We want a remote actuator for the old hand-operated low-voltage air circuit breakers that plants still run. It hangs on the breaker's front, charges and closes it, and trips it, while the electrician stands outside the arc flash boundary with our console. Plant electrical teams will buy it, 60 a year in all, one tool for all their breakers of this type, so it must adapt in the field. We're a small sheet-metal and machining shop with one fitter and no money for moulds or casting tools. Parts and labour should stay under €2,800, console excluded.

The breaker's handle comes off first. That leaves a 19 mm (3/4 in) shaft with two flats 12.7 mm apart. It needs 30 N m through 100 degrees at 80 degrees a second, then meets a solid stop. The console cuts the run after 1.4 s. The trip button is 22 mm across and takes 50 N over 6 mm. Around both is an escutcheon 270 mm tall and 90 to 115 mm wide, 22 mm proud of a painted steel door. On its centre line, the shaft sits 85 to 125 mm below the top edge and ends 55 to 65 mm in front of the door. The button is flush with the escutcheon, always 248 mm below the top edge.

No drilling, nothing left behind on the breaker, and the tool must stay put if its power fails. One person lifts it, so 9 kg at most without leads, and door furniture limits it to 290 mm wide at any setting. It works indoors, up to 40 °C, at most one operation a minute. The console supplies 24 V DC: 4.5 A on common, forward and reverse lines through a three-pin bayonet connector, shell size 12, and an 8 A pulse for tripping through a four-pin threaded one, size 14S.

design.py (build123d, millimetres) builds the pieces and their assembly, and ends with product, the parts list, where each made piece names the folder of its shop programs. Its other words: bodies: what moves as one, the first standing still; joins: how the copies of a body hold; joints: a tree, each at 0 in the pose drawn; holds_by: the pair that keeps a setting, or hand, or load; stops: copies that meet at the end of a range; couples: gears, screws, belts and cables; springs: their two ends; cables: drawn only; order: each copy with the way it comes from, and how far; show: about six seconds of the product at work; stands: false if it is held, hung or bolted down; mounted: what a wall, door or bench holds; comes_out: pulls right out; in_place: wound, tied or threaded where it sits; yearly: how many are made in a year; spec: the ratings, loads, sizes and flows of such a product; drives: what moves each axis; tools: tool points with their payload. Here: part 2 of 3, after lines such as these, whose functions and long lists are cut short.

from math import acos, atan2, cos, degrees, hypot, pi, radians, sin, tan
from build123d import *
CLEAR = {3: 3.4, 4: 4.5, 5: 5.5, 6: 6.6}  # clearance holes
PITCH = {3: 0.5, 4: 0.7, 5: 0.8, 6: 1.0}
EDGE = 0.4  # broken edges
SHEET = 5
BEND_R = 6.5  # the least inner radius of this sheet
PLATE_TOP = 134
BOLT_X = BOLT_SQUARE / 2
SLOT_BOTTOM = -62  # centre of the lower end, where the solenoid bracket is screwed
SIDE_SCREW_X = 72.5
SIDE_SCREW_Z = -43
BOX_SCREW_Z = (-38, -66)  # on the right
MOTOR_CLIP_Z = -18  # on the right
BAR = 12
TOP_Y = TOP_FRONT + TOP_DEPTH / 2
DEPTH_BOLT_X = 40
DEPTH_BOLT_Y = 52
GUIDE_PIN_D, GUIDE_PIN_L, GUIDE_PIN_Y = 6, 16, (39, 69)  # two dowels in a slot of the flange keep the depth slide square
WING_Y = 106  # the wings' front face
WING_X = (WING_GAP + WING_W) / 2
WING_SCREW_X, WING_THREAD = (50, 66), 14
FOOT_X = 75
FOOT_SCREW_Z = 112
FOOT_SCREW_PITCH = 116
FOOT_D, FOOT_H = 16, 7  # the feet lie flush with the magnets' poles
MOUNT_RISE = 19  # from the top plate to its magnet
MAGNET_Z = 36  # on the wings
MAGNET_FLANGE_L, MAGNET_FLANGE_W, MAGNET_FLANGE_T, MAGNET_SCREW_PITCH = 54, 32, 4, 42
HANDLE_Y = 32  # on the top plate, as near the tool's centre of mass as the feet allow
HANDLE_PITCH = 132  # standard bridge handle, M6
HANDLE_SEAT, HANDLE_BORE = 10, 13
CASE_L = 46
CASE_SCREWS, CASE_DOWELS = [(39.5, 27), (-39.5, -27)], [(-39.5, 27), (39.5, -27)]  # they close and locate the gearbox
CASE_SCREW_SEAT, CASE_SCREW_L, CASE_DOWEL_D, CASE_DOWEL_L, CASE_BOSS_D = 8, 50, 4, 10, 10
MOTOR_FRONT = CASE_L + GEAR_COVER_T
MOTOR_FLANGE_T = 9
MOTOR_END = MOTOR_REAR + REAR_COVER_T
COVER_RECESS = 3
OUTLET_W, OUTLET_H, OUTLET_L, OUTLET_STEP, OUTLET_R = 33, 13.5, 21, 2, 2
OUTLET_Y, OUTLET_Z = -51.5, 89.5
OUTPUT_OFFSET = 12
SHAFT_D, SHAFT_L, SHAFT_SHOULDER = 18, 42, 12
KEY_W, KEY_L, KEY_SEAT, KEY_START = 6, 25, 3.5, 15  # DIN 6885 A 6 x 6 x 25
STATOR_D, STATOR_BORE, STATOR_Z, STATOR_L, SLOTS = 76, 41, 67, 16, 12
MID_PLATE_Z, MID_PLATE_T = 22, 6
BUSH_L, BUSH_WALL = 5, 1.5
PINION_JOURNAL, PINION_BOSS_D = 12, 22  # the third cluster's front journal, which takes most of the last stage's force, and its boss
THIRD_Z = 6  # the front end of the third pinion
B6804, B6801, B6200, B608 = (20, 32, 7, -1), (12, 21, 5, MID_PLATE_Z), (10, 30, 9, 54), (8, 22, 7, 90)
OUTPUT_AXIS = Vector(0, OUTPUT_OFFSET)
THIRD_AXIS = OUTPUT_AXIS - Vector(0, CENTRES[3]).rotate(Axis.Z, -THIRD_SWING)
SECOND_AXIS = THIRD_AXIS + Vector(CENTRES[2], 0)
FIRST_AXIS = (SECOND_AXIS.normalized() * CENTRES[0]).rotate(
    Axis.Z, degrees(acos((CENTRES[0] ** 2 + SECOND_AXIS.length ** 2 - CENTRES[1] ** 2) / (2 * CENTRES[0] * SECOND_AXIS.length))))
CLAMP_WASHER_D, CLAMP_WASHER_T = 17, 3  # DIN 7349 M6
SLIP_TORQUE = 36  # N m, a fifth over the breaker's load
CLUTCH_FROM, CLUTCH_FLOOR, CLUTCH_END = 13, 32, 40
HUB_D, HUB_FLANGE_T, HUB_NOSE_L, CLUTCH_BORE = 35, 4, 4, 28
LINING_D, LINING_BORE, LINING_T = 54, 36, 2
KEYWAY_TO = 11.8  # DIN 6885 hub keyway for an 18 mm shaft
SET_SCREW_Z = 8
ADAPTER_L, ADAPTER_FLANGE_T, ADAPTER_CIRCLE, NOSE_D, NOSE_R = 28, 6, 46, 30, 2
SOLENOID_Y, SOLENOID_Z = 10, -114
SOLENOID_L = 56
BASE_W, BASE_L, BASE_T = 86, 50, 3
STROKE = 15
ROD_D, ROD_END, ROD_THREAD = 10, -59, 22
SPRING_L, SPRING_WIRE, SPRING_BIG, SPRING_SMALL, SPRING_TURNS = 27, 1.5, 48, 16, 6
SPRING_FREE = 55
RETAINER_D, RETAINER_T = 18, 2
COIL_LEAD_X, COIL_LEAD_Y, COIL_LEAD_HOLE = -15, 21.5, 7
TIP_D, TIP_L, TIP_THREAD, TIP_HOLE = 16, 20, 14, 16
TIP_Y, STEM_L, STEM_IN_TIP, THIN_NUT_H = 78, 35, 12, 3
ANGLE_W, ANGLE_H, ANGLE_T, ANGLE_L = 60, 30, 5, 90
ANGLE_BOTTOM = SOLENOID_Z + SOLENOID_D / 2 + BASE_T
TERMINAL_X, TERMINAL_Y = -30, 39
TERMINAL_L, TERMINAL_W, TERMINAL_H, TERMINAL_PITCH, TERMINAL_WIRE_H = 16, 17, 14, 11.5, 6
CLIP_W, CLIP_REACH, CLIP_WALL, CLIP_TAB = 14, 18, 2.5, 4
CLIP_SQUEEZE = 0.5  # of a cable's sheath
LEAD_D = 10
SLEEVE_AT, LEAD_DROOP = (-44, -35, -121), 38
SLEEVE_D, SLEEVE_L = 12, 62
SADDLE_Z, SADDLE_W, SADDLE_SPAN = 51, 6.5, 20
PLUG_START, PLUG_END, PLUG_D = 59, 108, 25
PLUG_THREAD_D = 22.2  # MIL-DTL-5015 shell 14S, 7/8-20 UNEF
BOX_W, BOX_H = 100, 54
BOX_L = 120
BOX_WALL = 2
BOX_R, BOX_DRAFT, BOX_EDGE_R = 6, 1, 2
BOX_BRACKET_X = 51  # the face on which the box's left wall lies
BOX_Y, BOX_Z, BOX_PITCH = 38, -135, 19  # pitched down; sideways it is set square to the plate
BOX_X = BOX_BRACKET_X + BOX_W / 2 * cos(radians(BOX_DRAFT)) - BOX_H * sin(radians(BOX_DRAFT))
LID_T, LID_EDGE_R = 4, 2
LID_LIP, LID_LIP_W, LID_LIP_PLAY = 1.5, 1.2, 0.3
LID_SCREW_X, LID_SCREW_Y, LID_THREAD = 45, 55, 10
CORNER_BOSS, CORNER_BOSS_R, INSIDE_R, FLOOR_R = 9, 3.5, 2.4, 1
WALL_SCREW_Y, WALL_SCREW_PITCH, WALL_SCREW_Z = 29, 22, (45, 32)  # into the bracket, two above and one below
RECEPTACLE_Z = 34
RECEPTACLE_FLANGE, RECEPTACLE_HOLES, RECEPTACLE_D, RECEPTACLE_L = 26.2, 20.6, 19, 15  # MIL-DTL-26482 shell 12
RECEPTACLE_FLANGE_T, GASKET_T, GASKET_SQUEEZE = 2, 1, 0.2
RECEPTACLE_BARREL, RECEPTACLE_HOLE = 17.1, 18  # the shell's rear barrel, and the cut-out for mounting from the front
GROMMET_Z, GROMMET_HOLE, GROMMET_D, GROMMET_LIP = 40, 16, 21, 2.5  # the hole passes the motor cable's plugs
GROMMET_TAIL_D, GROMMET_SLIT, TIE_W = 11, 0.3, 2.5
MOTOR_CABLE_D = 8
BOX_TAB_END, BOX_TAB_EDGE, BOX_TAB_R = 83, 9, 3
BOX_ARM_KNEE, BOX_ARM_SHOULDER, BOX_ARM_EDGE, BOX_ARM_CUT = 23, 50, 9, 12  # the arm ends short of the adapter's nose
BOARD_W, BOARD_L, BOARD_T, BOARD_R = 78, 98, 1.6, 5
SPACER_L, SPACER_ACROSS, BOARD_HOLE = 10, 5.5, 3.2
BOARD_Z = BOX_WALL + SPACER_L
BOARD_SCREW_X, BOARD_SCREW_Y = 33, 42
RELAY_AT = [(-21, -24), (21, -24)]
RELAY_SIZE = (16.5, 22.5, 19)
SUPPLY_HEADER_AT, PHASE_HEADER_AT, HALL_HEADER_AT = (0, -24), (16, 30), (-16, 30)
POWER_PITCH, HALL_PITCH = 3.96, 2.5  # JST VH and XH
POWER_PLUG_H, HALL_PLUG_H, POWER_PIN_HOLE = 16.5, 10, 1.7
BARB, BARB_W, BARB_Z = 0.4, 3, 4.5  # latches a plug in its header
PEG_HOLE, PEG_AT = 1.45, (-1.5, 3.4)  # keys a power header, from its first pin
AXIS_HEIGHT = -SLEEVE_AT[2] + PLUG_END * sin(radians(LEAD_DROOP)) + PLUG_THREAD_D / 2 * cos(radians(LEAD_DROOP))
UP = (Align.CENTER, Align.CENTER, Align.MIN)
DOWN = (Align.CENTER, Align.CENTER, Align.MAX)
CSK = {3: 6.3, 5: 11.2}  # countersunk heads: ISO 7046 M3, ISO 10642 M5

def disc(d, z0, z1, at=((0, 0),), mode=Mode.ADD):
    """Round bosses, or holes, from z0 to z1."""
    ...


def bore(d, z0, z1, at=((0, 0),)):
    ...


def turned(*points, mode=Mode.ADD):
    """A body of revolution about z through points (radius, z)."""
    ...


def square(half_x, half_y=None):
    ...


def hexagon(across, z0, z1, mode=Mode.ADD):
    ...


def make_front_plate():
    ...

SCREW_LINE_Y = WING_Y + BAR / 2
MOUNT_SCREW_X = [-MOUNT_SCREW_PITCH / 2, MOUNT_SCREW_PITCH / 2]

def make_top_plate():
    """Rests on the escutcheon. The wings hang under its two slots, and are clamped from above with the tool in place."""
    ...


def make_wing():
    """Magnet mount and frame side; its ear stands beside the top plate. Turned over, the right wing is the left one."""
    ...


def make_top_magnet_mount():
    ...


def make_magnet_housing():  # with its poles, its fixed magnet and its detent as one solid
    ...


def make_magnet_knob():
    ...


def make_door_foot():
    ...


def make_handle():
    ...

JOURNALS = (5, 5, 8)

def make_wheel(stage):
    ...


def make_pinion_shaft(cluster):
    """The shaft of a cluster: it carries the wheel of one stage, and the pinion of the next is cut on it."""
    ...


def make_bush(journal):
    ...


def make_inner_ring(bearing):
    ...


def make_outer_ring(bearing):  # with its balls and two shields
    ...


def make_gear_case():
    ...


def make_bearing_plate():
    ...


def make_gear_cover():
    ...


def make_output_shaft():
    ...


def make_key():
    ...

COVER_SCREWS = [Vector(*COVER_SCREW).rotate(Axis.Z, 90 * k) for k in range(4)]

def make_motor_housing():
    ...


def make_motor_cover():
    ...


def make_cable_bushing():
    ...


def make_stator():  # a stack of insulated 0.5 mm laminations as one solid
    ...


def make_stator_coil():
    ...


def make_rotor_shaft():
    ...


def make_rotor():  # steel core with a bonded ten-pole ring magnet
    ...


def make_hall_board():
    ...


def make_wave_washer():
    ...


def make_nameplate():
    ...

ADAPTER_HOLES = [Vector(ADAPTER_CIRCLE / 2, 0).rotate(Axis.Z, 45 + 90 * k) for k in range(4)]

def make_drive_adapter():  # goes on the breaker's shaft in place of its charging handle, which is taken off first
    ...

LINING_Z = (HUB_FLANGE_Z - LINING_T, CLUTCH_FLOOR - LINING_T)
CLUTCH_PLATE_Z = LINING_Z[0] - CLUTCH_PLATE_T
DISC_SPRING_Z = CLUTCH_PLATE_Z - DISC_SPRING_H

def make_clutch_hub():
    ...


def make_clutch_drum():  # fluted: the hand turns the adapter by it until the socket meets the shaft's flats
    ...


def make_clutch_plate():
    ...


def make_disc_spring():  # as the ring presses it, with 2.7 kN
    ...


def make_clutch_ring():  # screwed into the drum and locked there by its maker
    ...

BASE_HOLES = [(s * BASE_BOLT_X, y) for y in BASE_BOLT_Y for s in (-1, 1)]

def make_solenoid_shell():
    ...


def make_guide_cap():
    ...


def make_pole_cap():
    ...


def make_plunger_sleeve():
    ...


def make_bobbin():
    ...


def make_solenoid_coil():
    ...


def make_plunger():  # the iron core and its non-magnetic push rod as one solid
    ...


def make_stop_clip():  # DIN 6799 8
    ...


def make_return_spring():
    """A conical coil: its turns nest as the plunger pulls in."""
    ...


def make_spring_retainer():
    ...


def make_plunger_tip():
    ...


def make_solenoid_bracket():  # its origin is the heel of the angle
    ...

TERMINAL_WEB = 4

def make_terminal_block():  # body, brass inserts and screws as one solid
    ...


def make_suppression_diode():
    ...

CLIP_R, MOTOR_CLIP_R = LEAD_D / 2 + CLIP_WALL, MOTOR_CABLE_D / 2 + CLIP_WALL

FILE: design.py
def make_lead_grommet():  # snaps into the bracket; its tail lines the solenoid's base
    hole, tail = COIL_LEAD_HOLE / 2, -ANGLE_T - BASE_T
    with BuildPart() as grommet:
        turned((hole - 0.9, 1.5), (hole + 2, 1.5), (hole + 2, 0), (hole, 0), (hole, -ANGLE_T), (hole + 0.7, -ANGLE_T), (hole - 0.3, tail), (hole - 0.9, tail))
    return grommet.part


def make_cable_clip(ring=CLIP_R):
    with BuildPart() as clip:
        with BuildSketch():
            with Locations((-CLIP_REACH, ring)):
                Circle(ring)
            with Locations((-CLIP_REACH, 0)):
                Rectangle(CLIP_REACH + CLIP_W / 2, CLIP_TAB, align=Align.MIN)
            with Locations((-CLIP_REACH, ring)):
                Circle(ring - CLIP_WALL - CLIP_SQUEEZE / 2, mode=Mode.SUBTRACT)
        extrude(amount=CLIP_W / 2, both=True)
        Cylinder(CLEAR[6] / 2, 2 * CLIP_TAB, rotation=(90, 0, 0), mode=Mode.SUBTRACT)
    return clip.part


# ---------------------------------------------------------------- the lead's plug, a bought unit
def make_lead_sleeve():
    with BuildPart() as sleeve:
        disc(SLEEVE_D, 0, SLEEVE_L)
        disc(SLEEVE_D + 6, SLEEVE_L, SLEEVE_L + 1.5)
        bore(LEAD_D + 0.1, 0, SLEEVE_L + 1.5)
    return sleeve.part


def make_plug_shell():
    r, thread, ring, barrel = PLUG_D / 2, PLUG_THREAD_D / 2, PLUG_START + 15, PLUG_END - 16
    with BuildPart() as shell:
        turned((SLEEVE_D / 2, PLUG_START), (r - 1.5, PLUG_START), (r - 0.5, PLUG_START + 1), (r - 0.5, ring - 3), (r, ring - 3), (r, ring),
               (r - 1, ring), (r - 1, ring + 1), (r + 0.5, ring + 1), (r + 0.5, ring + 10), (r - 1, ring + 10), (r - 1, barrel), (thread, barrel),
               (thread, PLUG_END), (thread - 1.6, PLUG_END), (thread - 1.6, SLEEVE_L), (SLEEVE_D / 2, SLEEVE_L))
        with Locations((0, 0, PLUG_START)):
            with GridLocations(PLUG_D, 1, 2, 1):  # spanner flats
                Box(3, PLUG_D, 10, align=UP, mode=Mode.SUBTRACT)
        with Locations((0, 0, ring + 1)):
            with PolarLocations(r + 0.5, 30):  # knurl
                Box(0.7, 0.7, 9, rotation=(0, 0, 45), align=UP, mode=Mode.SUBTRACT)
        with Locations((0, 0, SADDLE_Z - SADDLE_W / 2)):
            with GridLocations(1, SADDLE_SPAN + 1, 1, 2):  # arms of the cable clamp
                Box(3, 5, ring - 3 - SADDLE_Z + SADDLE_W / 2, align=UP)
        bore(PLUG_THREAD_D - 3.2, SLEEVE_L, PLUG_END)
        with Locations((0, 0, SADDLE_Z)):
            with GridLocations(1, SADDLE_SPAN, 1, 2):
                Cylinder(CLEAR[3] / 2, 4, rotation=(0, 90, 0), mode=Mode.SUBTRACT)
        bore(PLUG_THREAD_D - 2, PLUG_END - 22, PLUG_END - 18)  # keeps the insert
    return shell.part


def make_plug_insert():  # four pins, two to each pole
    with BuildPart() as insert:
        disc(PLUG_THREAD_D - 3.2, PLUG_END - 26, PLUG_END - 14)
        disc(PLUG_THREAD_D - 2, PLUG_END - 22, PLUG_END - 18)
        disc(1.6, PLUG_END - 30, PLUG_END - 4, square(2.5))
    return insert.part


def make_clamp_saddle():
    with BuildPart() as saddle:
        with BuildSketch(Plane.YZ.offset(1.5)):
            SlotCenterToCenter(SADDLE_SPAN, SADDLE_W)
        extrude(amount=4)
        disc(SLEEVE_D + 4, -SADDLE_W / 2, SADDLE_W / 2)
        bore(SLEEVE_D, -SADDLE_W, SADDLE_W)
        split(bisect_by=Plane.YZ.offset(1.5))
        for side, hole in ((1, CLEAR[3]), (-1, 3)):  # each saddle has a plain hole and an M3 one
            with Locations((0, side * SADDLE_SPAN / 2)):
                Cylinder(hole / 2, 20, rotation=(0, 90, 0), mode=Mode.SUBTRACT)
    return saddle.part


# ---------------------------------------------------------------- control box, a stock die casting, and its bracket
LID_SCREWS = square(LID_SCREW_X, LID_SCREW_Y)
BOARD_SCREWS = square(BOARD_SCREW_X, BOARD_SCREW_Y)
RECEPTACLE_SCREWS = square(RECEPTACLE_HOLES / 2)
WALL_SCREWS = [(WALL_SCREW_Y + s * WALL_SCREW_PITCH / 2, WALL_SCREW_Z[row]) for s, row in ((-1, 0), (1, 0), (0, 1))]  # (y, z)
DRAFT_COS, DRAFT_SIN = cos(radians(BOX_DRAFT)), sin(radians(BOX_DRAFT))
draft_at = lambda z: (BOX_H - z) * DRAFT_SIN / DRAFT_COS


def end_wall(side, z):
    """A plane on the outside of the front (-1) or rear (1) wall, square to its draft."""
    return Plane((0, side * (BOX_L / 2 - draft_at(z)), z), x_dir=(-side, 0, 0), z_dir=(0, side * DRAFT_COS, -DRAFT_SIN))


def left_wall(y, z):
    return Plane((draft_at(z) - BOX_W / 2, y, z), x_dir=(0, -1, 0), z_dir=(-DRAFT_COS, 0, -DRAFT_SIN))


def box_mouth(play=0):
    """The opening at the rim, between the corner bosses."""
    with BuildSketch() as mouth:
        Rectangle(BOX_W - 2 * (BOX_WALL + play), BOX_L - 2 * (BOX_WALL + play))
        with Locations(*square(BOX_W / 2, BOX_L / 2)):
            RectangleRounded(2 * (CORNER_BOSS + play), 2 * (CORNER_BOSS + play), CORNER_BOSS_R + play, mode=Mode.SUBTRACT)
        fillet([v for v in mouth.vertices() if max(abs(v.X) - BOX_W / 2, abs(v.Y) - BOX_L / 2) > -BOX_WALL - play - 0.01], INSIDE_R - play)
    return mouth.sketch


def make_control_box():
    with BuildPart() as box:
        with BuildSketch(Plane.XY.offset(BOX_H)):
            RectangleRounded(BOX_W, BOX_L, BOX_R)
        extrude(amount=-BOX_H, taper=BOX_DRAFT)
        fillet(box.edges().group_by(Axis.Z)[0], BOX_EDGE_R)
        extrude(Pos(0, 0, BOX_H) * box_mouth(), BOX_H - BOX_WALL, dir=(0, 0, -1), taper=BOX_DRAFT, mode=Mode.SUBTRACT)
        fillet(box.faces().filter_by(Plane.XY).sort_by(Axis.Z)[1].edges(), FLOOR_R)
        bore(3, BOX_H - LID_THREAD, BOX_H, LID_SCREWS)  # M3
        bore(CLEAR[3], 0, BOX_WALL, BOARD_SCREWS)
        with Locations(end_wall(-1, RECEPTACLE_Z)):
            Hole(RECEPTACLE_HOLE / 2, 2 * BOX_WALL)
            with Locations(*RECEPTACLE_SCREWS):
                Hole(CLEAR[3] / 2, 2 * BOX_WALL)
        with Locations(end_wall(1, GROMMET_Z)):
            Hole(GROMMET_HOLE / 2, 2 * BOX_WALL)
        with Locations(*[left_wall(y, z) for y, z in WALL_SCREWS]):
            Hole(CLEAR[5] / 2, 2 * BOX_WALL)
    return box.part


def make_box_lid():
    with BuildPart() as lid:
        with BuildSketch():
            RectangleRounded(BOX_W, BOX_L, BOX_R)
        extrude(amount=LID_T)
        fillet(lid.edges().group_by(Axis.Z)[-1], LID_EDGE_R)
        chamfer(lid.edges().group_by(Axis.Z)[0], EDGE)  # the seam
        extrude(box_mouth(LID_LIP_PLAY), LID_LIP, dir=(0, 0, -1))  # locates the lid
        extrude(Pos(0, 0, -LID_LIP) * box_mouth(LID_LIP_PLAY + LID_LIP_W), LID_LIP + LID_T - BOX_WALL, dir=(0, 0, 1), mode=Mode.SUBTRACT)
        with Locations(*[(x, y, LID_T) for x, y in LID_SCREWS]):
            CounterSinkHole(CLEAR[3] / 2, CSK[3] / 2, LID_T, 90)
    return lid.part


BOX_IN_FRAME = Pos(BOX_X, BOX_Y, BOX_Z) * Rot(BOX_PITCH, 0, 0) * Rot(0, BOX_DRAFT, 0)
on_arm = lambda y, z: tuple((BOX_IN_FRAME * left_wall(y, z).location).position)[1:]  # from the box's (y, z) to the frame's
BOX_ARM_HOLES = [on_arm(y, z) for y, z in WALL_SCREWS]
BOX_TAB_Z = (BOX_SCREW_Z[1] - BOX_TAB_EDGE, BOX_SCREW_Z[0] + BOX_TAB_EDGE)
BOX_ARM_START = 2 * SHEET + BEND_R


def box_arm_outline():
    """The flat arm of the box bracket beyond its bend, as (y, z)."""
    front, rear = (WALL_SCREW_Y + s * (WALL_SCREW_PITCH / 2 + BOX_ARM_EDGE) for s in (-1, 1))
    foot = WALL_SCREW_Z[1] - BOX_ARM_EDGE
    corners = [on_arm(front, foot + BOX_ARM_CUT), on_arm(front + BOX_ARM_CUT, foot), on_arm(rear, foot), on_arm(rear, BOX_H)]
    low, high = BOX_TAB_Z
    with BuildSketch() as outline:
        Polygon((BOX_ARM_START, low), (BOX_ARM_KNEE, low), *corners, (BOX_ARM_SHOULDER, high), (BOX_ARM_START, high), align=None)
        fillet([v for v in outline.vertices() if v.X > BOX_ARM_START + 1], 5)
    return outline.sketch


def make_box_bracket():  # its origin is on the face that carries the box
    end = BOX_TAB_END - BOX_BRACKET_X
    with BuildPart() as bracket:
        with BuildSketch(Plane.XY.offset(BOX_TAB_Z[0])) as section:
            Polygon((-SHEET, SHEET), (end, SHEET), (end, 2 * SHEET), (0, 2 * SHEET), (0, BOX_ARM_START + 1), (-SHEET, BOX_ARM_START + 1), align=None)
            fillet(section.vertices().sort_by_distance((-SHEET, SHEET))[0], BEND_R + SHEET)
            fillet(section.vertices().sort_by_distance((0, 2 * SHEET))[0], BEND_R)
        extrude(amount=BOX_TAB_Z[1] - BOX_TAB_Z[0])
        fillet(bracket.edges().filter_by(Axis.Y).group_by(Axis.X)[-1], BOX_TAB_R)
        extrude(Plane.YZ * box_arm_outline(), SHEET, dir=(-1, 0, 0))
        with Locations(*[(SIDE_SCREW_X - BOX_BRACKET_X, SHEET, z) for z in BOX_SCREW_Z]):
            Cylinder(CLEAR[6] / 2, 2 * SHEET, rotation=(90, 0, 0), mode=Mode.SUBTRACT)
        with Locations(*[Plane((-SHEET, y, z), z_dir=(-1, 0, 0)) for y, z in BOX_ARM_HOLES]):
            CounterSinkHole(CLEAR[5] / 2, CSK[5] / 2, SHEET, 90)
    return bracket.part


RECEPTACLE_PINS = [Vector(0, 2.8).rotate(Axis.Z, 120 * k) for k in range(3)]


def receptacle_flange():
    with BuildSketch() as flange:
        RectangleRounded(RECEPTACLE_FLANGE, RECEPTACLE_FLANGE, 2.8)
        with Locations(*RECEPTACLE_SCREWS):
            Circle(3.2 / 2, mode=Mode.SUBTRACT)
    return flange.sketch


def make_receptacle_gasket():
    with BuildPart() as gasket:
        extrude(receptacle_flange(), GASKET_T)
        bore(RECEPTACLE_HOLE, 0, GASKET_T)
    return gasket.part


def make_receptacle():
    with BuildPart() as shell:
        extrude(receptacle_flange(), RECEPTACLE_FLANGE_T)
        disc(RECEPTACLE_D, 0, RECEPTACLE_L)
        chamfer(shell.edges().group_by(Axis.Z)[-1], EDGE)
        disc(RECEPTACLE_BARREL, -7, 0)
        with Locations((0, 0, RECEPTACLE_L - 3.5)):
            with PolarLocations(RECEPTACLE_D / 2, 3, 60):  # bayonet pins
                Cylinder(1, 2.6, rotation=(0, 90, 0))
        bore(RECEPTACLE_D - 3.5, 1, RECEPTACLE_L)
        bore(RECEPTACLE_D - 5.5, -7, 1)
        bore(RECEPTACLE_D - 4, -4, -2)  # keeps the insert
    return shell.part


def make_receptacle_insert():
    with BuildPart() as insert:
        disc(RECEPTACLE_D - 5.5, -7, 1)
        disc(RECEPTACLE_D - 4, -4, -2)
        disc(RECEPTACLE_D - 3.5, 1, RECEPTACLE_L - 3)
        bore(2, RECEPTACLE_L - 10, RECEPTACLE_L, RECEPTACLE_PINS)
        disc(2.4, -10, -7, RECEPTACLE_PINS)  # solder cups
    return insert.part


def make_grommet():  # slit, to go over the cable; its tail is tied to the cable inside the box
    hole, cable, tail = GROMMET_HOLE / 2, MOTOR_CABLE_D / 2, -BOX_WALL - GROMMET_LIP
    with BuildPart() as grommet:
        turned((cable, GROMMET_LIP), (GROMMET_D / 2 - 2, GROMMET_LIP), (GROMMET_D / 2, 1), (GROMMET_D / 2, 0), (hole, 0), (hole, -BOX_WALL),
               (hole + 0.7, -BOX_WALL), (GROMMET_TAIL_D / 2, tail), (GROMMET_TAIL_D / 2, tail - TIE_W - 1), (cable, tail - TIE_W - 1))
        Box(GROMMET_SLIT, GROMMET_D, 30, align=(Align.CENTER, Align.MAX, Align.CENTER), mode=Mode.SUBTRACT)
    return grommet.part


def make_cable_tie():  # takes the pull off the board's plugs
    with BuildPart() as tie:
        disc(GROMMET_TAIL_D + 2.4, -TIE_W, 0)
        with Locations((0, GROMMET_TAIL_D / 2 + 2.5, 0)):
            Box(5, 4.5, TIE_W, align=DOWN)
        bore(GROMMET_TAIL_D - 0.3, -TIE_W, 0)
    return tie.part


def make_driver_board():
    with BuildPart() as board:
        with BuildSketch():
            RectangleRounded(BOARD_W, BOARD_L, BOARD_R)
        extrude(amount=BOARD_T)
        bore(BOARD_HOLE, 0, BOARD_T, BOARD_SCREWS)
        bore(POWER_PIN_HOLE, 0, BOARD_T, [(x + k * POWER_PITCH, y) for x, y in (SUPPLY_HEADER_AT, PHASE_HEADER_AT) for k in (-1, 0, 1)])
        bore(PEG_HOLE, 0, BOARD_T, [(x - POWER_PITCH + PEG_AT[0], y + PEG_AT[1]) for x, y in (SUPPLY_HEADER_AT, PHASE_HEADER_AT)])
    return board.part


def make_board_spacer():  # M3 through
    with BuildPart() as spacer:
        hexagon(SPACER_ACROSS, 0, SPACER_L)
        bore(3, 0, SPACER_L)
    return spacer.part


def make_relay():
    with BuildPart() as relay:
        Box(*RELAY_SIZE, align=UP)
        fillet(relay.edges().filter_by(Axis.Z), 0.5)
    return relay.part


def make_header(ways, pitch, height):  # a shrouded header with a keyway
    with BuildPart() as header:
        Box(ways * pitch + 2, 9.7 if pitch > 3 else 5.8, 0.6 * height, align=UP)
        add(make_wire_plug(ways, pitch, height, holes=False), mode=Mode.SUBTRACT)
    return header.part


def make_wire_plug(ways, pitch, height, holes=True):
    deep = 6 if pitch > 3 else 4.1
    with BuildPart() as plug:
        with Locations((0, 0, 2.5)):
            Box(ways * pitch + 0.4, deep, height - 2.5, align=UP)
            with Locations((0, deep / 2, 0)):
                Box(3, 2.4, height - 2.5, align=UP)  # key
        with BuildSketch(Plane.YZ):
            Polygon((-deep / 2, BARB_Z - 3 * BARB), (-deep / 2, BARB_Z + BARB), (-deep / 2 - BARB, BARB_Z), align=None)
        extrude(amount=BARB_W / 2, both=True)
        if holes:
            bore(0.6 * pitch, height - 3, height, [((k - (ways - 1) / 2) * pitch, 0) for k in range(ways)])
    return plug.part


# ---------------------------------------------------------------- standard parts
def cross_recess(z):  # size 1
    with Locations((0, 0, z)):
        for angle in (0, 90):
            Box(3, 0.7, 1.5, rotation=(0, 0, angle), align=DOWN, mode=Mode.SUBTRACT)


def make_cap_screw(d, length):
    head, key = {4: (7, 3), 5: (8.5, 4), 6: (10, 5)}[d]
    with BuildPart() as screw:
        disc(head, 0, d)
        chamfer(screw.edges().group_by(Axis.Z)[-1], d / 12)
        disc(d, -length, 0)
        hexagon(key, 0.45 * d, d, Mode.SUBTRACT)
    return screw.part


def make_button_screw(length):  # M6
    with BuildPart() as screw:
        turned((0, -length), (3, -length), (3, 0), (5.25, 0), (5.25, 0.5), (4.75, 1.3), (3.6, 2.4), (2.4, 3.2), (0, 3.2))
        hexagon(4, 1.2, 3.3, Mode.SUBTRACT)
    return screw.part


def make_countersunk_screw(d, length):
    head = CSK[d] / 2
    with BuildPart() as screw:
        turned((0, -length), (d / 2, -length), (d / 2, d / 2 - head), (head, 0), (0, 0))
        if d == 3:
            cross_recess(0)
        else:
            hexagon(3, -2, 0, Mode.SUBTRACT)
    return screw.part


def make_pan_screw(length):  # M3, cross recess
    with BuildPart() as screw:
        turned((0, -length), (1.5, -length), (1.5, 0), (2.8, 0), (2.8, 1.1), (1.6, 2.4), (0, 2.4))
        cross_recess(2.4)
    return screw.part


def make_hexagon_bolt(length):  # M5
    with BuildPart() as bolt:
        hexagon(8, 0, 3.5)
        disc(5, -length, 0)
    return bolt.part


def make_set_screw(length):  # M6
    with BuildPart() as screw:
        disc(6, -length, 0)
        chamfer(screw.edges().group_by(Axis.Z)[0], 0.6)
        hexagon(3, -3, 0, Mode.SUBTRACT)
    return screw.part


def make_stem():  # M6 threaded rod
    with BuildPart() as rod:
        disc(6, -STEM_L, 0)
    return rod.part


def make_dowel(d, length):
    with BuildPart() as dowel:
        disc(d, 0, length)
        chamfer(dowel.edges().filter_by(GeomType.CIRCLE), d / 10)
    return dowel.part


def make_lock_nut(d):
    across, body, height = {3: (5.5, 2.4, 4), 5: (8, 4.7, 6.2), 6: (10, 5.2, 7)}[d]
    with BuildPart() as nut:
        hexagon(across, 0, body)
        disc(across - 1, body, height)
        bore(d, 0, height)
    return nut.part


def make_thin_nut():  # M6
    with BuildPart() as nut:
        hexagon(10, 0, THIN_NUT_H)
        bore(6, 0, THIN_NUT_H)
    return nut.part


WASHER_T = {5: 1, 6: 1.6}


def make_washer(inside, outside, thickness):
    with BuildPart() as washer:
        disc(outside, 0, thickness)
        bore(inside, 0, thickness)
    return washer.part


# ---------------------------------------------------------------- places
TO_USER, TO_BREAKER, TO_FLOOR = Rot(90, 0, 0), Rot(-90, 0, 0), Rot(180, 0, 0)  # where a piece's own z points


def at(x, y, z):
    return Pos(x, y, AXIS_HEIGHT + z)


def spot(place, x=0, y=0, z=0):
    return list((place * Pos(x, y, z)).position)


def way(place, x, y, z):
    return [a - b for a, b in zip(spot(place, x, y, z), spot(place))]


TOOL = at(0, 0, 0)
GEARMOTOR = TOOL * TO_USER
CLUTCH = at(0, SHAFT_SHOULDER, OUTPUT_OFFSET) * Plane((0, 0, 0), x_dir=(0, 0, 1), z_dir=(0, 1, 0)).location
ADAPTER = CLUTCH * Pos(0, 0, CLUTCH_END)
SOLENOID = at(0, SOLENOID_Y, SOLENOID_Z) * TO_USER
TERMINAL = at(TERMINAL_X, TERMINAL_Y, ANGLE_BOTTOM + ANGLE_T)
LOWER_CLIP = at(*BASE_HOLES[0], ANGLE_BOTTOM - BASE_T) * TO_BREAKER
UPPER_CLIP = at(-SIDE_SCREW_X, SHEET, SIDE_SCREW_Z) * Rot(0, 180, 0)
MOTOR_CLIP = at(SIDE_SCREW_X, SHEET, MOTOR_CLIP_Z) * Rot(0, 180, 0)
PLUG = at(*SLEEVE_AT) * Rot(90 + LEAD_DROOP, 0, 0)
BOX = TOOL * BOX_IN_FRAME
FRONT_WALL = BOX * end_wall(-1, RECEPTACLE_Z).location
RECEPTACLE = FRONT_WALL * Pos(0, 0, GASKET_T - GASKET_SQUEEZE)
GROMMET = BOX * end_wall(1, GROMMET_Z).location
BOARD_TOP = BOX * Pos(0, 0, BOARD_Z + BOARD_T)
WING_REAR, TOP_FACE = WING_Y + BAR, PLATE_TOP + BAR
DOOR_Y = WING_REAR + FOOT_H
SPREAD_SCREWS = [(s * x, SCREW_LINE_Y) for s in (-1, 1) for x in WING_SCREW_X]
FEET = [(s * FOOT_X, FOOT_SCREW_Z - k * FOOT_SCREW_PITCH) for s in (-1, 1) for k in (0, 1)]
MAGNETS = {"left": at(-WING_X, WING_Y, MAGNET_Z) * TO_USER * Rot(0, 0, 90), "right": at(WING_X, WING_Y, MAGNET_Z) * TO_USER * Rot(0, 0, 90),
           "top": at(0, WING_Y, TOP_FACE + MOUNT_RISE) * TO_USER}
BUTTON_SCREWS = [(-BOLT_X, SLOT_BOTTOM), (BOLT_X, SLOT_BOTTOM), (-SIDE_SCREW_X, SIDE_SCREW_Z), *[(SIDE_SCREW_X, z) for z in (*BOX_SCREW_Z, MOTOR_CLIP_Z)]]
BUTTON_GRIPS = [ANGLE_T, ANGLE_T, CLIP_TAB, SHEET, SHEET, CLIP_TAB]

if __name__ == "__main__":
    wing, foot, relay, saddle = make_wing(), make_door_foot(), make_relay(), make_clamp_saddle()
    magnet, knob, lining, spacer = make_magnet_housing(), make_magnet_knob(), make_washer(LINING_BORE, LINING_D, LINING_T), make_board_spacer()
    guide_pin, case_dowel, case_screw = make_dowel(GUIDE_PIN_D, GUIDE_PIN_L), make_dowel(CASE_DOWEL_D, CASE_DOWEL_L), make_cap_screw(4, CASE_SCREW_L)
    coil, small_bush, large_bush, clip = make_stator_coil(), make_bush(JOURNALS[0]), make_bush(JOURNALS[2]), make_cable_clip()
    power_header, power_plug = make_header(3, POWER_PITCH, POWER_PLUG_H), make_wire_plug(3, POWER_PITCH, POWER_PLUG_H)
    nut3, nut5, nut6 = make_lock_nut(3), make_lock_nut(5), make_lock_nut(6)
    washer5, washer6 = make_washer(5.3, 10, WASHER_T[5]), make_washer(6.4, 12, WASHER_T[6])
    clamp_washer = make_washer(6.4, CLAMP_WASHER_D, CLAMP_WASHER_T)
    motor_bolt, handle_screw, depth_bolt = make_cap_screw(6, 80), make_cap_screw(6, 20), make_cap_screw(6, 30)
    base_bolt, spread_screw, button = make_cap_screw(6, 16), make_cap_screw(5, 25), make_button_screw(20)
    mount_screw, flange_screw, thin_nut = make_countersunk_screw(5, 20), make_cap_screw(5, 12), make_thin_nut()
    sunk_screw, lid_screw, receptacle_screw = make_countersunk_screw(5, 16), make_countersunk_screw(3, 12), make_pan_screw(10)
    cover_screw, saddle_screw, short_screw = make_pan_screw(12), make_pan_screw(14), make_pan_screw(6)
    flange_top = MOTOR_FRONT + MOTOR_FLANGE_T
    base_bottom = ANGLE_BOTTOM - BASE_T
    assembly = Compound(children=[
        TOOL * make_front_plate(),  # Front plate-1
        at(0, HANDLE_Y, TOP_FACE) * make_handle(),  # Handle-1
        *[at(s * HANDLE_PITCH / 2, HANDLE_Y, TOP_FACE + HANDLE_SEAT) * handle_screw for s in (-1, 1)],  # Handle screw
        at(0, TOP_Y, PLATE_TOP) * make_top_plate(),  # Top plate-1
        *[at(0, y, TOP_FACE - GUIDE_PIN_L) * guide_pin for y in GUIDE_PIN_Y],  # Guide pin
        *[at(s * DEPTH_BOLT_X, DEPTH_BOLT_Y, TOP_FACE) * depth_bolt for s in (-1, 1)],  # Depth bolt
        *[at(s * DEPTH_BOLT_X, DEPTH_BOLT_Y, PLATE_TOP - SHEET) * TO_FLOOR * clamp_washer for s in (-1, 1)],  # Depth washer
        *[at(s * DEPTH_BOLT_X, DEPTH_BOLT_Y, PLATE_TOP - SHEET - CLAMP_WASHER_T) * TO_FLOOR * nut6 for s in (-1, 1)],  # Depth nut
        at(-WING_X, WING_Y, TOP_FACE) * Rot(0, 0, 180) * TO_USER * wing,  # Wing-1
        at(WING_X, WING_REAR, TOP_FACE) * TO_USER * wing,  # Wing-2
        *[at(x, y, TOP_FACE) * washer5 for x, y in SPREAD_SCREWS],  # Spread washer
        *[at(x, y, TOP_FACE + WASHER_T[5]) * spread_screw for x, y in SPREAD_SCREWS],  # Spread screw
        at(0, WING_REAR, TOP_FACE) * TO_USER * make_top_magnet_mount(),  # Top magnet mount-1
        *[at(x, SCREW_LINE_Y, PLATE_TOP) * TO_FLOOR * mount_screw for x in MOUNT_SCREW_X],  # Mount screw
        *[place * magnet for place in MAGNETS.values()],  # Magnet housing
        *[place * knob for place in MAGNETS.values()],  # Magnet knob
        *[place * Pos(s * MAGNET_SCREW_PITCH / 2, 0, MAGNET_FLANGE_T) * flange_screw for place in MAGNETS.values() for s in (-1, 1)],  # Magnet screw
        *[at(x, WING_REAR, z) * TO_BREAKER * foot for x, z in FEET],  # Door foot
        *[at(x, DOOR_Y - 1, z) * TO_BREAKER * sunk_screw for x, z in FEET],  # Foot screw

        GEARMOTOR * make_gear_case(),  # Gear case-1
        GEARMOTOR * make_bearing_plate(),  # Bearing plate-1
        GEARMOTOR * make_gear_cover(),  # Gear cover-1
        *[GEARMOTOR * Pos(x, y, CASE_L - CASE_DOWEL_L / 2) * case_dowel for x, y in CASE_DOWELS],  # Case dowel
        *[GEARMOTOR * Pos(x, y, CASE_SCREW_SEAT) * TO_FLOOR * case_screw for x, y in CASE_SCREWS],  # Case screw
        GEARMOTOR * make_motor_housing(),  # Motor housing-1
        GEARMOTOR * make_motor_cover(),  # Motor cover-1
        *[GEARMOTOR * Pos(p.X, p.Y, MOTOR_END - COVER_RECESS) * cover_screw for p in COVER_SCREWS],  # Motor cover screw
        GEARMOTOR * Pos(OUTLET_W / 2, OUTLET_Y, OUTLET_Z) * Rot(0, 90, 0) * make_cable_bushing(),  # Cable bushing-1
        GEARMOTOR * make_stator(),  # Stator-1
        *[GEARMOTOR * Rot(0, 0, 360 * k / SLOTS) * coil for k in range(SLOTS)],  # Stator coil
        GEARMOTOR * make_hall_board(),  # Hall sensor board-1
        GEARMOTOR * make_rotor_shaft(),  # Rotor shaft-1
        GEARMOTOR * make_rotor(),  # Rotor-1
        GEARMOTOR * make_inner_ring(B6200),  # Rotor bearing 6200 inner ring-1
        GEARMOTOR * make_outer_ring(B6200),  # Rotor bearing 6200 outer ring-1
        GEARMOTOR * make_inner_ring(B608),  # Rotor bearing 608 inner ring-1
        GEARMOTOR * make_outer_ring(B608),  # Rotor bearing 608 outer ring-1
        GEARMOTOR * Pos(0, 0, B608[3] + B608[2]) * make_wave_washer(),  # Wave washer-1

        GEARMOTOR * Pos(FIRST_AXIS) * make_wheel(0),  # First wheel-1
        GEARMOTOR * Pos(FIRST_AXIS) * make_pinion_shaft(0),  # First pinion shaft-1
        GEARMOTOR * Pos(SECOND_AXIS) * make_wheel(1),  # Second wheel-1
        GEARMOTOR * Pos(SECOND_AXIS) * make_pinion_shaft(1),  # Second pinion shaft-1
        GEARMOTOR * Pos(THIRD_AXIS) * make_wheel(2),  # Third wheel-1
        GEARMOTOR * Pos(THIRD_AXIS) * make_pinion_shaft(2),  # Third pinion shaft-1
        *[GEARMOTOR * Pos(p.X, p.Y, z) * small_bush for p in (FIRST_AXIS, SECOND_AXIS) for z in (MID_PLATE_Z + MID_PLATE_T - BUSH_L, CASE_L)],  # Small bush
        GEARMOTOR * Pos(THIRD_AXIS.X, THIRD_AXIS.Y, THIRD_Z - BUSH_L) * make_bush(PINION_JOURNAL),  # Pinion bush-1
        GEARMOTOR * Pos(THIRD_AXIS.X, THIRD_AXIS.Y, CASE_L) * large_bush,  # Large bush-1
        GEARMOTOR * Pos(OUTPUT_AXIS) * make_wheel(3),  # Output wheel-1
        GEARMOTOR * Pos(OUTPUT_AXIS) * make_output_shaft(),  # Output shaft-1
        GEARMOTOR * Pos(OUTPUT_AXIS) * make_key(),  # Parallel key-1
        GEARMOTOR * Pos(OUTPUT_AXIS) * make_inner_ring(B6804),  # Output bearing 6804 inner ring-1
        GEARMOTOR * Pos(OUTPUT_AXIS) * make_outer_ring(B6804),  # Output bearing 6804 outer ring-1
        GEARMOTOR * Pos(OUTPUT_AXIS) * make_inner_ring(B6801),  # Output bearing 6801 inner ring-1
        GEARMOTOR * Pos(OUTPUT_AXIS) * make_outer_ring(B6801),  # Output bearing 6801 outer ring-1
        GEARMOTOR * Pos(0, 0, MOTOR_END) * make_nameplate(),  # Nameplate-1
        *[GEARMOTOR * Pos(x, y, flange_top) * washer6 for x, y in square(BOLT_X)],  # Motor washer
        *[GEARMOTOR * Pos(x, y, flange_top + WASHER_T[6]) * motor_bolt for x, y in square(BOLT_X)],  # Motor bolt
        *[at(x, SHEET, z) * TO_BREAKER * clamp_washer for x, z in square(BOLT_X)],  # Clamp washer
        *[at(x, SHEET + CLAMP_WASHER_T, z) * TO_BREAKER * nut6 for x, z in square(BOLT_X)],  # Motor nut
        CLUTCH * make_clutch_hub(),  # Clutch hub-1
        CLUTCH * make_clutch_drum(),  # Clutch drum-1
        *[CLUTCH * Pos(0, 0, z) * lining for z in LINING_Z],  # Clutch lining
        CLUTCH * Pos(0, 0, CLUTCH_PLATE_Z) * make_clutch_plate(),  # Clutch plate-1
        CLUTCH * Pos(0, 0, DISC_SPRING_Z) * make_disc_spring(),  # Clutch disc spring-1
        CLUTCH * make_clutch_ring(),  # Clutch ring-1
        CLUTCH * Pos(SHAFT_D / 2 - KEY_SEAT + KEY_W + 6, 0, SET_SCREW_Z) * Rot(0, 90, 0) * make_set_screw(6),  # Key set screw-1
        CLUTCH * Pos(0, SHAFT_D / 2 + 8, SET_SCREW_Z) * TO_BREAKER * make_set_screw(8),  # Shaft set screw-1
        ADAPTER * make_drive_adapter(),  # Drive adapter-1
        *[ADAPTER * Pos(p.X, p.Y, ADAPTER_FLANGE_T) * flange_screw for p in ADAPTER_HOLES],  # Adapter screw

        at(0, SHEET, ANGLE_BOTTOM) * make_solenoid_bracket(),  # Solenoid bracket-1
        *[at(x, 0, z) * TO_USER * washer6 for x, z in BUTTON_SCREWS],  # Plate washer
        *[at(x, -WASHER_T[6], z) * TO_USER * button for x, z in BUTTON_SCREWS],  # Plate screw
        *[at(x, SHEET + grip, z) * TO_BREAKER * nut6 for (x, z), grip in zip(BUTTON_SCREWS, BUTTON_GRIPS)],  # Plate nut
        SOLENOID * make_solenoid_shell(),  # Solenoid shell-1
        SOLENOID * make_guide_cap(),  # Guide cap-1
        SOLENOID * make_pole_cap(),  # Pole cap-1
        SOLENOID * make_plunger_sleeve(),  # Plunger sleeve-1
        SOLENOID * make_bobbin(),  # Bobbin-1
        SOLENOID * make_solenoid_coil(),  # Solenoid coil-1
        SOLENOID * make_plunger(),  # Plunger-1
        SOLENOID * Pos(0, 0, -SOLENOID_L - 1) * make_stop_clip(),  # Stop clip-1
        SOLENOID * make_return_spring(),  # Return spring-1
        SOLENOID * Pos(0, 0, SPRING_L) * make_spring_retainer(),  # Spring retainer-1
        SOLENOID * Pos(0, 0, SPRING_L + RETAINER_T) * make_hexagon_bolt(10),  # Retainer bolt-1
        at(0, TIP_Y + STEM_IN_TIP, SOLENOID_Z) * TO_BREAKER * make_stem(),  # Tip stem-1
        at(0, SOLENOID_Y - ROD_END, SOLENOID_Z) * TO_BREAKER * thin_nut,  # Stem nut-1
        at(0, TIP_Y - THIN_NUT_H, SOLENOID_Z) * TO_BREAKER * thin_nut,  # Tip nut-1
        at(0, TIP_Y, SOLENOID_Z) * TO_BREAKER * make_plunger_tip(),  # Plunger tip-1
        at(*BASE_HOLES[0], base_bottom - CLIP_TAB) * TO_FLOOR * make_cap_screw(6, 20),  # Clip bolt-1
        *[at(x, y, base_bottom) * TO_FLOOR * base_bolt for x, y in BASE_HOLES[1:]],  # Base bolt
        *[at(x, y, ANGLE_BOTTOM + ANGLE_T) * nut6 for x, y in BASE_HOLES],  # Base nut
        at(COIL_LEAD_X, COIL_LEAD_Y, ANGLE_BOTTOM + ANGLE_T) * make_lead_grommet(),  # Lead grommet-1
        TERMINAL * make_terminal_block(),  # Terminal block-1
        TERMINAL * Pos(0, 0, TERMINAL_WIRE_H - 1.35) * make_suppression_diode(),  # Suppression diode-1
        TERMINAL * Pos(0, 0, TERMINAL_WEB) * make_pan_screw(8),  # Terminal screw-1
        *[place * clip for place in (LOWER_CLIP, UPPER_CLIP)],  # Cable clip
        MOTOR_CLIP * make_cable_clip(MOTOR_CLIP_R),  # Motor cable clip-1
        PLUG * make_lead_sleeve(),  # Lead sleeve-1
        PLUG * make_plug_shell(),  # Plug shell-1
        PLUG * make_plug_insert(),  # Plug insert-1
        *[PLUG * Pos(0, 0, SADDLE_Z) * Rot(0, 0, angle) * saddle for angle in (0, 180)],  # Clamp saddle
        *[PLUG * Rot(0, 0, angle) * Pos(5.5, SADDLE_SPAN / 2, SADDLE_Z) * Rot(0, 90, 0) * saddle_screw for angle in (0, 180)],  # Saddle screw

        at(BOX_BRACKET_X, 0, 0) * make_box_bracket(),  # Box bracket-1
        BOX * make_control_box(),  # Control box-1
        *[at(BOX_BRACKET_X - SHEET, y, z) * Rot(0, -90, 0) * sunk_screw for y, z in BOX_ARM_HOLES],  # Box screw
        *[at(BOX_BRACKET_X + BOX_WALL, y, z) * Rot(0, 90, 0) * nut5 for y, z in BOX_ARM_HOLES],  # Box nut
        BOX * Pos(0, 0, BOX_H) * make_box_lid(),  # Box lid-1
        *[BOX * Pos(x, y, BOX_H + LID_T) * lid_screw for x, y in LID_SCREWS],  # Lid screw
        FRONT_WALL * make_receptacle_gasket(),  # Receptacle gasket-1
        RECEPTACLE * make_receptacle(),  # Receptacle-1
        RECEPTACLE * make_receptacle_insert(),  # Receptacle insert-1
        *[RECEPTACLE * Pos(x, y, RECEPTACLE_FLANGE_T) * receptacle_screw for x, y in RECEPTACLE_SCREWS],  # Receptacle screw
        *[FRONT_WALL * Pos(x, y, -BOX_WALL) * TO_FLOOR * nut3 for x, y in RECEPTACLE_SCREWS],  # Receptacle nut
        GROMMET * make_grommet(),  # Grommet-1
        GROMMET * Pos(0, 0, -BOX_WALL - GROMMET_LIP) * make_cable_tie(),  # Cable tie-1
        *[BOX * Pos(x, y, BOX_WALL) * spacer for x, y in BOARD_SCREWS],  # Board spacer
        *[BOX * Pos(x, y) * TO_FLOOR * short_screw for x, y in BOARD_SCREWS],  # Spacer screw
        BOX * Pos(0, 0, BOARD_Z) * make_driver_board(),  # Driver board-1
        *[BOARD_TOP * Pos(x, y) * short_screw for x, y in BOARD_SCREWS],  # Board screw
        *[BOARD_TOP * Pos(*p) * relay for p in RELAY_AT],  # Relay
        *[BOARD_TOP * Pos(*p) * power_header for p in (SUPPLY_HEADER_AT, PHASE_HEADER_AT)],  # Power header
        *[BOARD_TOP * Pos(*p) * power_plug for p in (SUPPLY_HEADER_AT, PHASE_HEADER_AT)],  # Power plug
        BOARD_TOP * Pos(*HALL_HEADER_AT) * make_header(5, HALL_PITCH, HALL_PLUG_H),  # Hall header-1
        BOARD_TOP * Pos(*HALL_HEADER_AT) * make_wire_plug(5, HALL_PITCH, HALL_PLUG_H),  # Hall plug-1
    ])

# ---------------------------------------------------------------- the product
def copies(name, *numbers):
    return [f"{name}-{n}" for n in numbers]


def each(counts):
    return [f"{name}-{n + 1}" for name, count in counts.items() for n in range(count)]


def unit(bought, parts):
    """The pieces of one bought unit: name, (copies, material, finish)."""
    return {name: {"bought": bought, "material": material, "finish": finish} for name, (_, material, finish) in parts.items()}


def all_of(parts):
    return each({name: part[0] for name, part in parts.items()})


def put(what, direction, travel):
    return {"put": [what] if isinstance(what, str) else what, "from": list(direction), "travel": travel}


def threads(d, *spans, male=False):
    return [{"male": male, "d": d, "pitch": PITCH[d], "from": list(a), "to": list(b)} for a, b in spans]


def wire(d, finish, *points):
    """points: (body, place, position there, direction there)."""
    return {"d": d, "finish": finish, "through": [[body, spot(place, *p), way(place, *heading)] for body, place, p, heading in points]}


BLUE, BARE, GREY, GOLD = "#1558a0 anodised aluminium", "#8b8982 aluminium", "#77797d aluminium", "#c2a84e zinc steel"
DIE_CAST, GEAR_STEEL, BEARING_STEEL, IRON = "aluminium A380", "case-hardened steel 16MnCr5", "bearing steel 100Cr6", "mild steel S235"
GEARMOTOR_PARTS = {
    "Gear case": (1, DIE_CAST, GREY), "Bearing plate": (1, DIE_CAST, "aluminium"), "Gear cover": (1, DIE_CAST, "aluminium"),
    "Motor housing": (1, DIE_CAST, GREY), "Motor cover": (1, DIE_CAST, "#303236 paint"), "Motor cover screw": (4, IRON, "blackened steel"),
    "Cable bushing": (1, "PA6", "#8a8f88 plastic"), "Stator": (1, "electrical steel M400-50A", "steel"), "Stator coil": (SLOTS, "copper", "copper"),
    "Hall sensor board": (1, "FR4", "green plastic"), "Rotor shaft": (1, GEAR_STEEL, "steel"), "Rotor": (1, IRON, "blackened steel"),
    "Case screw": (2, IRON, "blackened steel"), "Case dowel": (2, BEARING_STEEL, "steel"),
    "Wave washer": (1, "spring steel", "blackened steel"), "Small bush": (4, "sintered bronze", "bronze"), "Large bush": (1, "sintered bronze", "bronze"),
    "Pinion bush": (1, "sintered bronze", "bronze"),
    **{f"{stage} {part}": (1, GEAR_STEEL, "steel") for stage in ("First", "Second", "Third") for part in ("wheel", "pinion shaft")},
    "Output wheel": (1, GEAR_STEEL, "steel"), "Output shaft": (1, "steel C45", "steel"), "Parallel key": (1, "steel C45", "steel"),
    **{f"{bearing} {ring} ring": (1, BEARING_STEEL, "steel") for ring in ("inner", "outer")
       for bearing in ("Rotor bearing 6200", "Rotor bearing 608", "Output bearing 6804", "Output bearing 6801")},
}
CLUTCH_PARTS = {
    **{f"Clutch {part}": (1, "steel C45", "blackened steel") for part in ("hub", "drum", "plate", "ring")},
    "Clutch lining": (2, "bakelite", "brown plastic"), "Clutch disc spring": (1, "spring steel", "blackened steel"),
}
MAGNET_PARTS = {"Magnet housing": (3, IRON, "zinc steel"), "Magnet knob": (3, IRON, "zinc steel")}
SOLENOID_PARTS = {
    "Solenoid shell": (1, IRON, GOLD), "Guide cap": (1, IRON, "zinc steel"), "Pole cap": (1, IRON, GOLD), "Plunger sleeve": (1, "brass C260", "brass"),
    "Bobbin": (1, "PA6-GF30", "white plastic"), "Solenoid coil": (1, "copper", "copper"), "Plunger": (1, IRON, "zinc steel"),
    "Stop clip": (1, "spring steel", "blackened steel"), "Return spring": (1, "stainless spring steel 301", "stainless steel"),
    "Spring retainer": (1, IRON, "zinc steel"), "Retainer bolt": (1, IRON, "zinc steel"),
}
PLUG_PARTS = {
    "Plug shell": (1, DIE_CAST, "#26282a paint"), "Plug insert": (1, "rubber CR", "black rubber"), "Lead sleeve": (1, "rubber CR", "black rubber"),
    "Clamp saddle": (2, DIE_CAST, "#26282a paint"), "Saddle screw": (2, IRON, "blackened steel"),
}
RECEPTACLE_PARTS = {"Receptacle": (1, DIE_CAST, "#4a4c44 paint"), "Receptacle insert": (1, "rubber CR", "black rubber")}
TERMINAL_PARTS = {"Terminal block": (1, "PA6", "white plastic"), "Suppression diode": (1, "copper", "black plastic")}
CONNECTORS = {
    "Power header": "keyed three-way header JST B3P-VH-FB-B, 10 A", "Power plug": "keyed three-way plug JST VHR-3N with contacts, 10 A",
    "Hall header": "keyed five-way header JST B5B-XH-A, 3 A", "Hall plug": "keyed five-way plug JST XHP-5 with contacts, 3 A",
}
STANDARD_PARTS = {
    "Handle screw": "ISO4762 M6x20", "Depth bolt": "ISO4762 M6x30", "Motor bolt": "ISO4762 M6x80", "Base bolt": "ISO4762 M6x16",
    "Clip bolt": "ISO4762 M6x20", "Spread screw": "ISO4762 M5x25", "Plate screw": "ISO7380 M6x20", "Magnet screw": "ISO4762 M5x12",
    "Mount screw": "ISO10642 M5x20", "Foot screw": "ISO10642 M5x16", "Adapter screw": "ISO4762 M5x12", "Guide pin": f"ISO2338 {GUIDE_PIN_D}x{GUIDE_PIN_L}",
    "Box screw": "ISO10642 M5x16", "Box nut": "ISO7040 M5", "Receptacle screw": "ISO7045 M3x10", "Receptacle nut": "ISO10511 M3",
    "Board screw": "ISO7045 M3x6", "Spacer screw": "ISO7045 M3x6",
    "Terminal screw": "ISO7045 M3x8", "Key set screw": "ISO4026 M6x6", "Shaft set screw": "ISO4026 M6x8", "Tip stem": f"ROD M6x{STEM_L}",
    "Stem nut": "ISO4035 M6", "Tip nut": "ISO4035 M6", "Spread washer": "ISO7089 M5", "Motor washer": "ISO7089 M6", "Plate washer": "ISO7089 M6",
    **{f"{name} nut": "ISO7040 M6" for name in ("Depth", "Motor", "Plate", "Base")},
}
PIECES = {
    "Front plate": {"folder": "front_plate", "material": "aluminium 5052-H32", "finish": BLUE},
    "Top plate": {"folder": "top_plate", "material": "aluminium 6061-T6", "finish": BLUE},
    "Wing": {"folder": "wing", "material": "aluminium 6061-T6", "finish": BLUE},
    "Top magnet mount": {"folder": "top_magnet_mount", "material": "aluminium 6061-T6", "finish": BLUE},
    "Solenoid bracket": {"folder": "solenoid_bracket", "material": "aluminium 6061-T6", "finish": BLUE},
    "Box bracket": {"folder": "box_bracket", "material": "aluminium 5052-H32", "finish": BLUE},
    "Drive adapter": {"folder": "drive_adapter", "material": "steel C45", "finish": "blackened steel"},
    "Plunger tip": {"folder": "plunger_tip", "material": "acetal (POM)", "finish": "black plastic"},
    "Nameplate": {"folder": "nameplate", "material": "acrylic", "finish": "white plastic"},
    "Driver board": {"folder": "driver_board", "material": "FR4", "finish": "green plastic"},
    **unit("brushless gear motor, 90 mm frame, 24 V 100 W 2500 rpm, Hall sensors, spur gearbox 200:1 with case-hardened gears, 30 N m", GEARMOTOR_PARTS),
    **unit(f"enclosed friction slip clutch, bore {SHAFT_D} with keyway, set to {SLIP_TORQUE} N m", CLUTCH_PARTS),
    **unit("switchable permanent magnet, 30 mm flanged body, half-turn T-handle with detent, 400 N on thick steel", MAGNET_PARTS),
    **unit(f"tubular push solenoid 24 V 192 W pulse duty, {STROKE} mm stroke, with conical return spring", SOLENOID_PARTS),
    **unit("four-pin threaded cable plug MS3101F14S-2P, 13 A, with cable clamp and bushing", PLUG_PARTS),
    **unit("three-pin bayonet receptacle PT02E-12-3, 13 A", RECEPTACLE_PARTS),
    **unit("two-way screw terminal block 20 A with suppression diode 1N5392", TERMINAL_PARTS),
    **{name: {"bought": kind, "material": "PA6", "finish": "white plastic"} for name, kind in CONNECTORS.items()},
    "Control box": {"bought": f"stock die-cast box {BOX_L} x {BOX_W} x {BOX_H}, supplied drilled", "material": DIE_CAST, "finish": BARE},
    "Box lid": {"bought": f"stock die-cast lid {BOX_L} x {BOX_W}, sold with the box", "material": DIE_CAST, "finish": BARE},
    "Board spacer": {"bought": f"hexagon spacer M3 x {SPACER_L}", "material": "brass C360", "finish": "brass"},
    "Receptacle gasket": {"bought": "flange gasket for shell size 12", "material": "rubber CR", "finish": "black rubber"},
    "Handle": {"bought": f"ribbed bridge handle, {HANDLE_PITCH} mm centres", "material": "PA6-GF30", "finish": "#232325 plastic"},
    "Door foot": {"bought": f"nylon foot {FOOT_D} x {FOOT_H}, countersunk", "material": "PA6", "finish": "black plastic"},
    "Clamp washer": {"bought": "heavy washer DIN 7349 M6", "material": IRON, "finish": "zinc steel"},
    "Depth washer": {"bought": "heavy washer DIN 7349 M6", "material": IRON, "finish": "zinc steel"},
    "Cable clip": {"bought": "nylon P-clip 9.5 mm", "material": "PA6", "finish": "black plastic"},
    "Motor cable clip": {"bought": "nylon P-clip 7.5 mm", "material": "PA6", "finish": "black plastic"},
    "Grommet": {"bought": "slit rubber grommet 8 x 16, with tail", "material": "rubber NBR", "finish": "black rubber"},
    "Lead grommet": {"bought": "rubber grommet 5 x 7, long", "material": "rubber NBR", "finish": "black rubber"},
    "Lid screw": {"bought": "countersunk screw with cross recess, ISO 7046 M3 x 12", "material": IRON, "finish": "zinc steel"},
    "Cable tie": {"bought": "cable tie 2.5 mm", "material": "PA6", "finish": "black plastic"},
    "Relay": {"bought": "relay G5LE-1, 24 V coil, 10 A", "material": "PBT-GF30", "finish": "black plastic", "grams": 12},
    **{name: {"bought": size, "finish": "zinc steel"} for name, size in STANDARD_PARTS.items()},
}
PIECES["Plunger"]["threads"] = threads(6, ((0, 0, ROD_END), (0, 0, ROD_END + ROD_THREAD)))
PIECES["Plunger tip"]["threads"] = threads(6, ((0, 0, 0), (0, 0, TIP_THREAD)))
PIECES["Clamp saddle"]["threads"] = threads(3, ((1.5, -SADDLE_SPAN / 2, 0), (5.5, -SADDLE_SPAN / 2, 0)))
PIECES["Saddle screw"]["threads"] = threads(3, ((0, 0, 0), (0, 0, -14)), male=True)
PIECES["Lid screw"]["threads"] = threads(3, ((0, 0, -2), (0, 0, -12)), male=True)
PIECES["Control box"]["threads"] = threads(3, *[((x, y, BOX_H), (x, y, BOX_H - LID_THREAD)) for x, y in LID_SCREWS])
PIECES["Board spacer"]["threads"] = threads(3, ((0, 0, 0), (0, 0, SPACER_L)))
PIECES["Clutch hub"]["threads"] = threads(6, ((HUB_D / 2, 0, SET_SCREW_Z), (KEYWAY_TO, 0, SET_SCREW_Z)), ((0, HUB_D / 2, SET_SCREW_Z), (0, SHAFT_D / 2, SET_SCREW_Z)))
PIECES["Clutch drum"]["threads"] = threads(5, *[((p.X, p.Y, CLUTCH_END), (p.X, p.Y, CLUTCH_FLOOR)) for p in ADAPTER_HOLES])
PIECES["Return spring"]["free_length"] = SPRING_FREE
PIECES["Handle screw"]["finish"] = "blackened steel"

ROTATING = {
    "rotor": copies("Rotor shaft", 1) + ["Rotor-1", "Rotor bearing 6200 inner ring-1", "Rotor bearing 608 inner ring-1"],
    **{f"{stage.lower()} cluster": [f"{stage} wheel-1", f"{stage} pinion shaft-1"] for stage in ("First", "Second", "Third")},
    "output": ["Output shaft-1", "Output wheel-1", "Parallel key-1", "Output bearing 6804 inner ring-1", "Output bearing 6801 inner ring-1",
               "Clutch hub-1", "Key set screw-1", "Shaft set screw-1"],
}
X, Y, Z, NX, NY, NZ = (1, 0, 0), (0, 1, 0), (0, 0, 1), (-1, 0, 0), (0, -1, 0), (0, 0, -1)
BOX_UP, BOX_DOWN, BOX_FRONT = way(BOX, *Z), way(BOX, *NZ), way(RECEPTACLE, *Z)
TERMINAL_WAYS = [s * TERMINAL_PITCH / 2 for s in (-1, 1)]
WIRE_COLOURS = ("black plastic", "red plastic", "white plastic")

product = {
    "name": "Remote switch actuator for an air circuit breaker (charge, close, trip)",
    "yearly": 60,
    "pieces": PIECES,
    "bodies": {
        "frame": ["Front plate-1"],
        "top": ["Top plate-1", "Top magnet mount-1", "Magnet housing-3", *copies("Magnet screw", 5, 6),
                *each({"Depth bolt": 2, "Depth washer": 2, "Depth nut": 2, "Mount screw": 2, "Guide pin": 2, "Handle": 1, "Handle screw": 2})],
        **{f"{side} wing": [f"Wing-{n}", f"Magnet housing-{n}", *[f"{name}-{k}" for k in (2 * n - 1, 2 * n)
                            for name in ("Magnet screw", "Door foot", "Foot screw", "Spread screw", "Spread washer")]]
           for side, n in (("left", 1), ("right", 2))},
        **{f"{side} knob": [f"Magnet knob-{n}"] for n, side in enumerate(MAGNETS, 1)},
        "gearmotor": [c for c in all_of(GEARMOTOR_PARTS) if not any(c in body for body in ROTATING.values())]
                     + each({"Nameplate": 1, "Motor washer": 4, "Motor bolt": 4, "Clamp washer": 4, "Motor nut": 4}),
        **ROTATING,
        "adapter": [c for c in all_of(CLUTCH_PARTS) if c != "Clutch hub-1"] + each({"Drive adapter": 1, "Adapter screw": 4}),
        "plunger": ["Plunger-1", "Stop clip-1", "Spring retainer-1", "Retainer bolt-1", "Stem nut-1"],
        "tip": ["Tip stem-1", "Tip nut-1", "Plunger tip-1"],
    },
    "joins": [
        ["Nameplate-1", "Motor cover-1", "glue"], ["Grommet-1", "Control box-1", "snap"], ["Cable tie-1", "Grommet-1", "tie"],
        ["Lead grommet-1", "Solenoid bracket-1", "snap"], *[[pin, "Top plate-1", "press"] for pin in copies("Guide pin", 1, 2)],
        *[[f"{kind} plug-{n}", f"{kind} header-{n}", "snap"] for kind, n in (("Power", 1), ("Power", 2), ("Hall", 1))],
        *[[part, "Driver board-1", "solder"] for part in each({"Relay": 2, "Power header": 2, "Hall header": 1})],
    ],
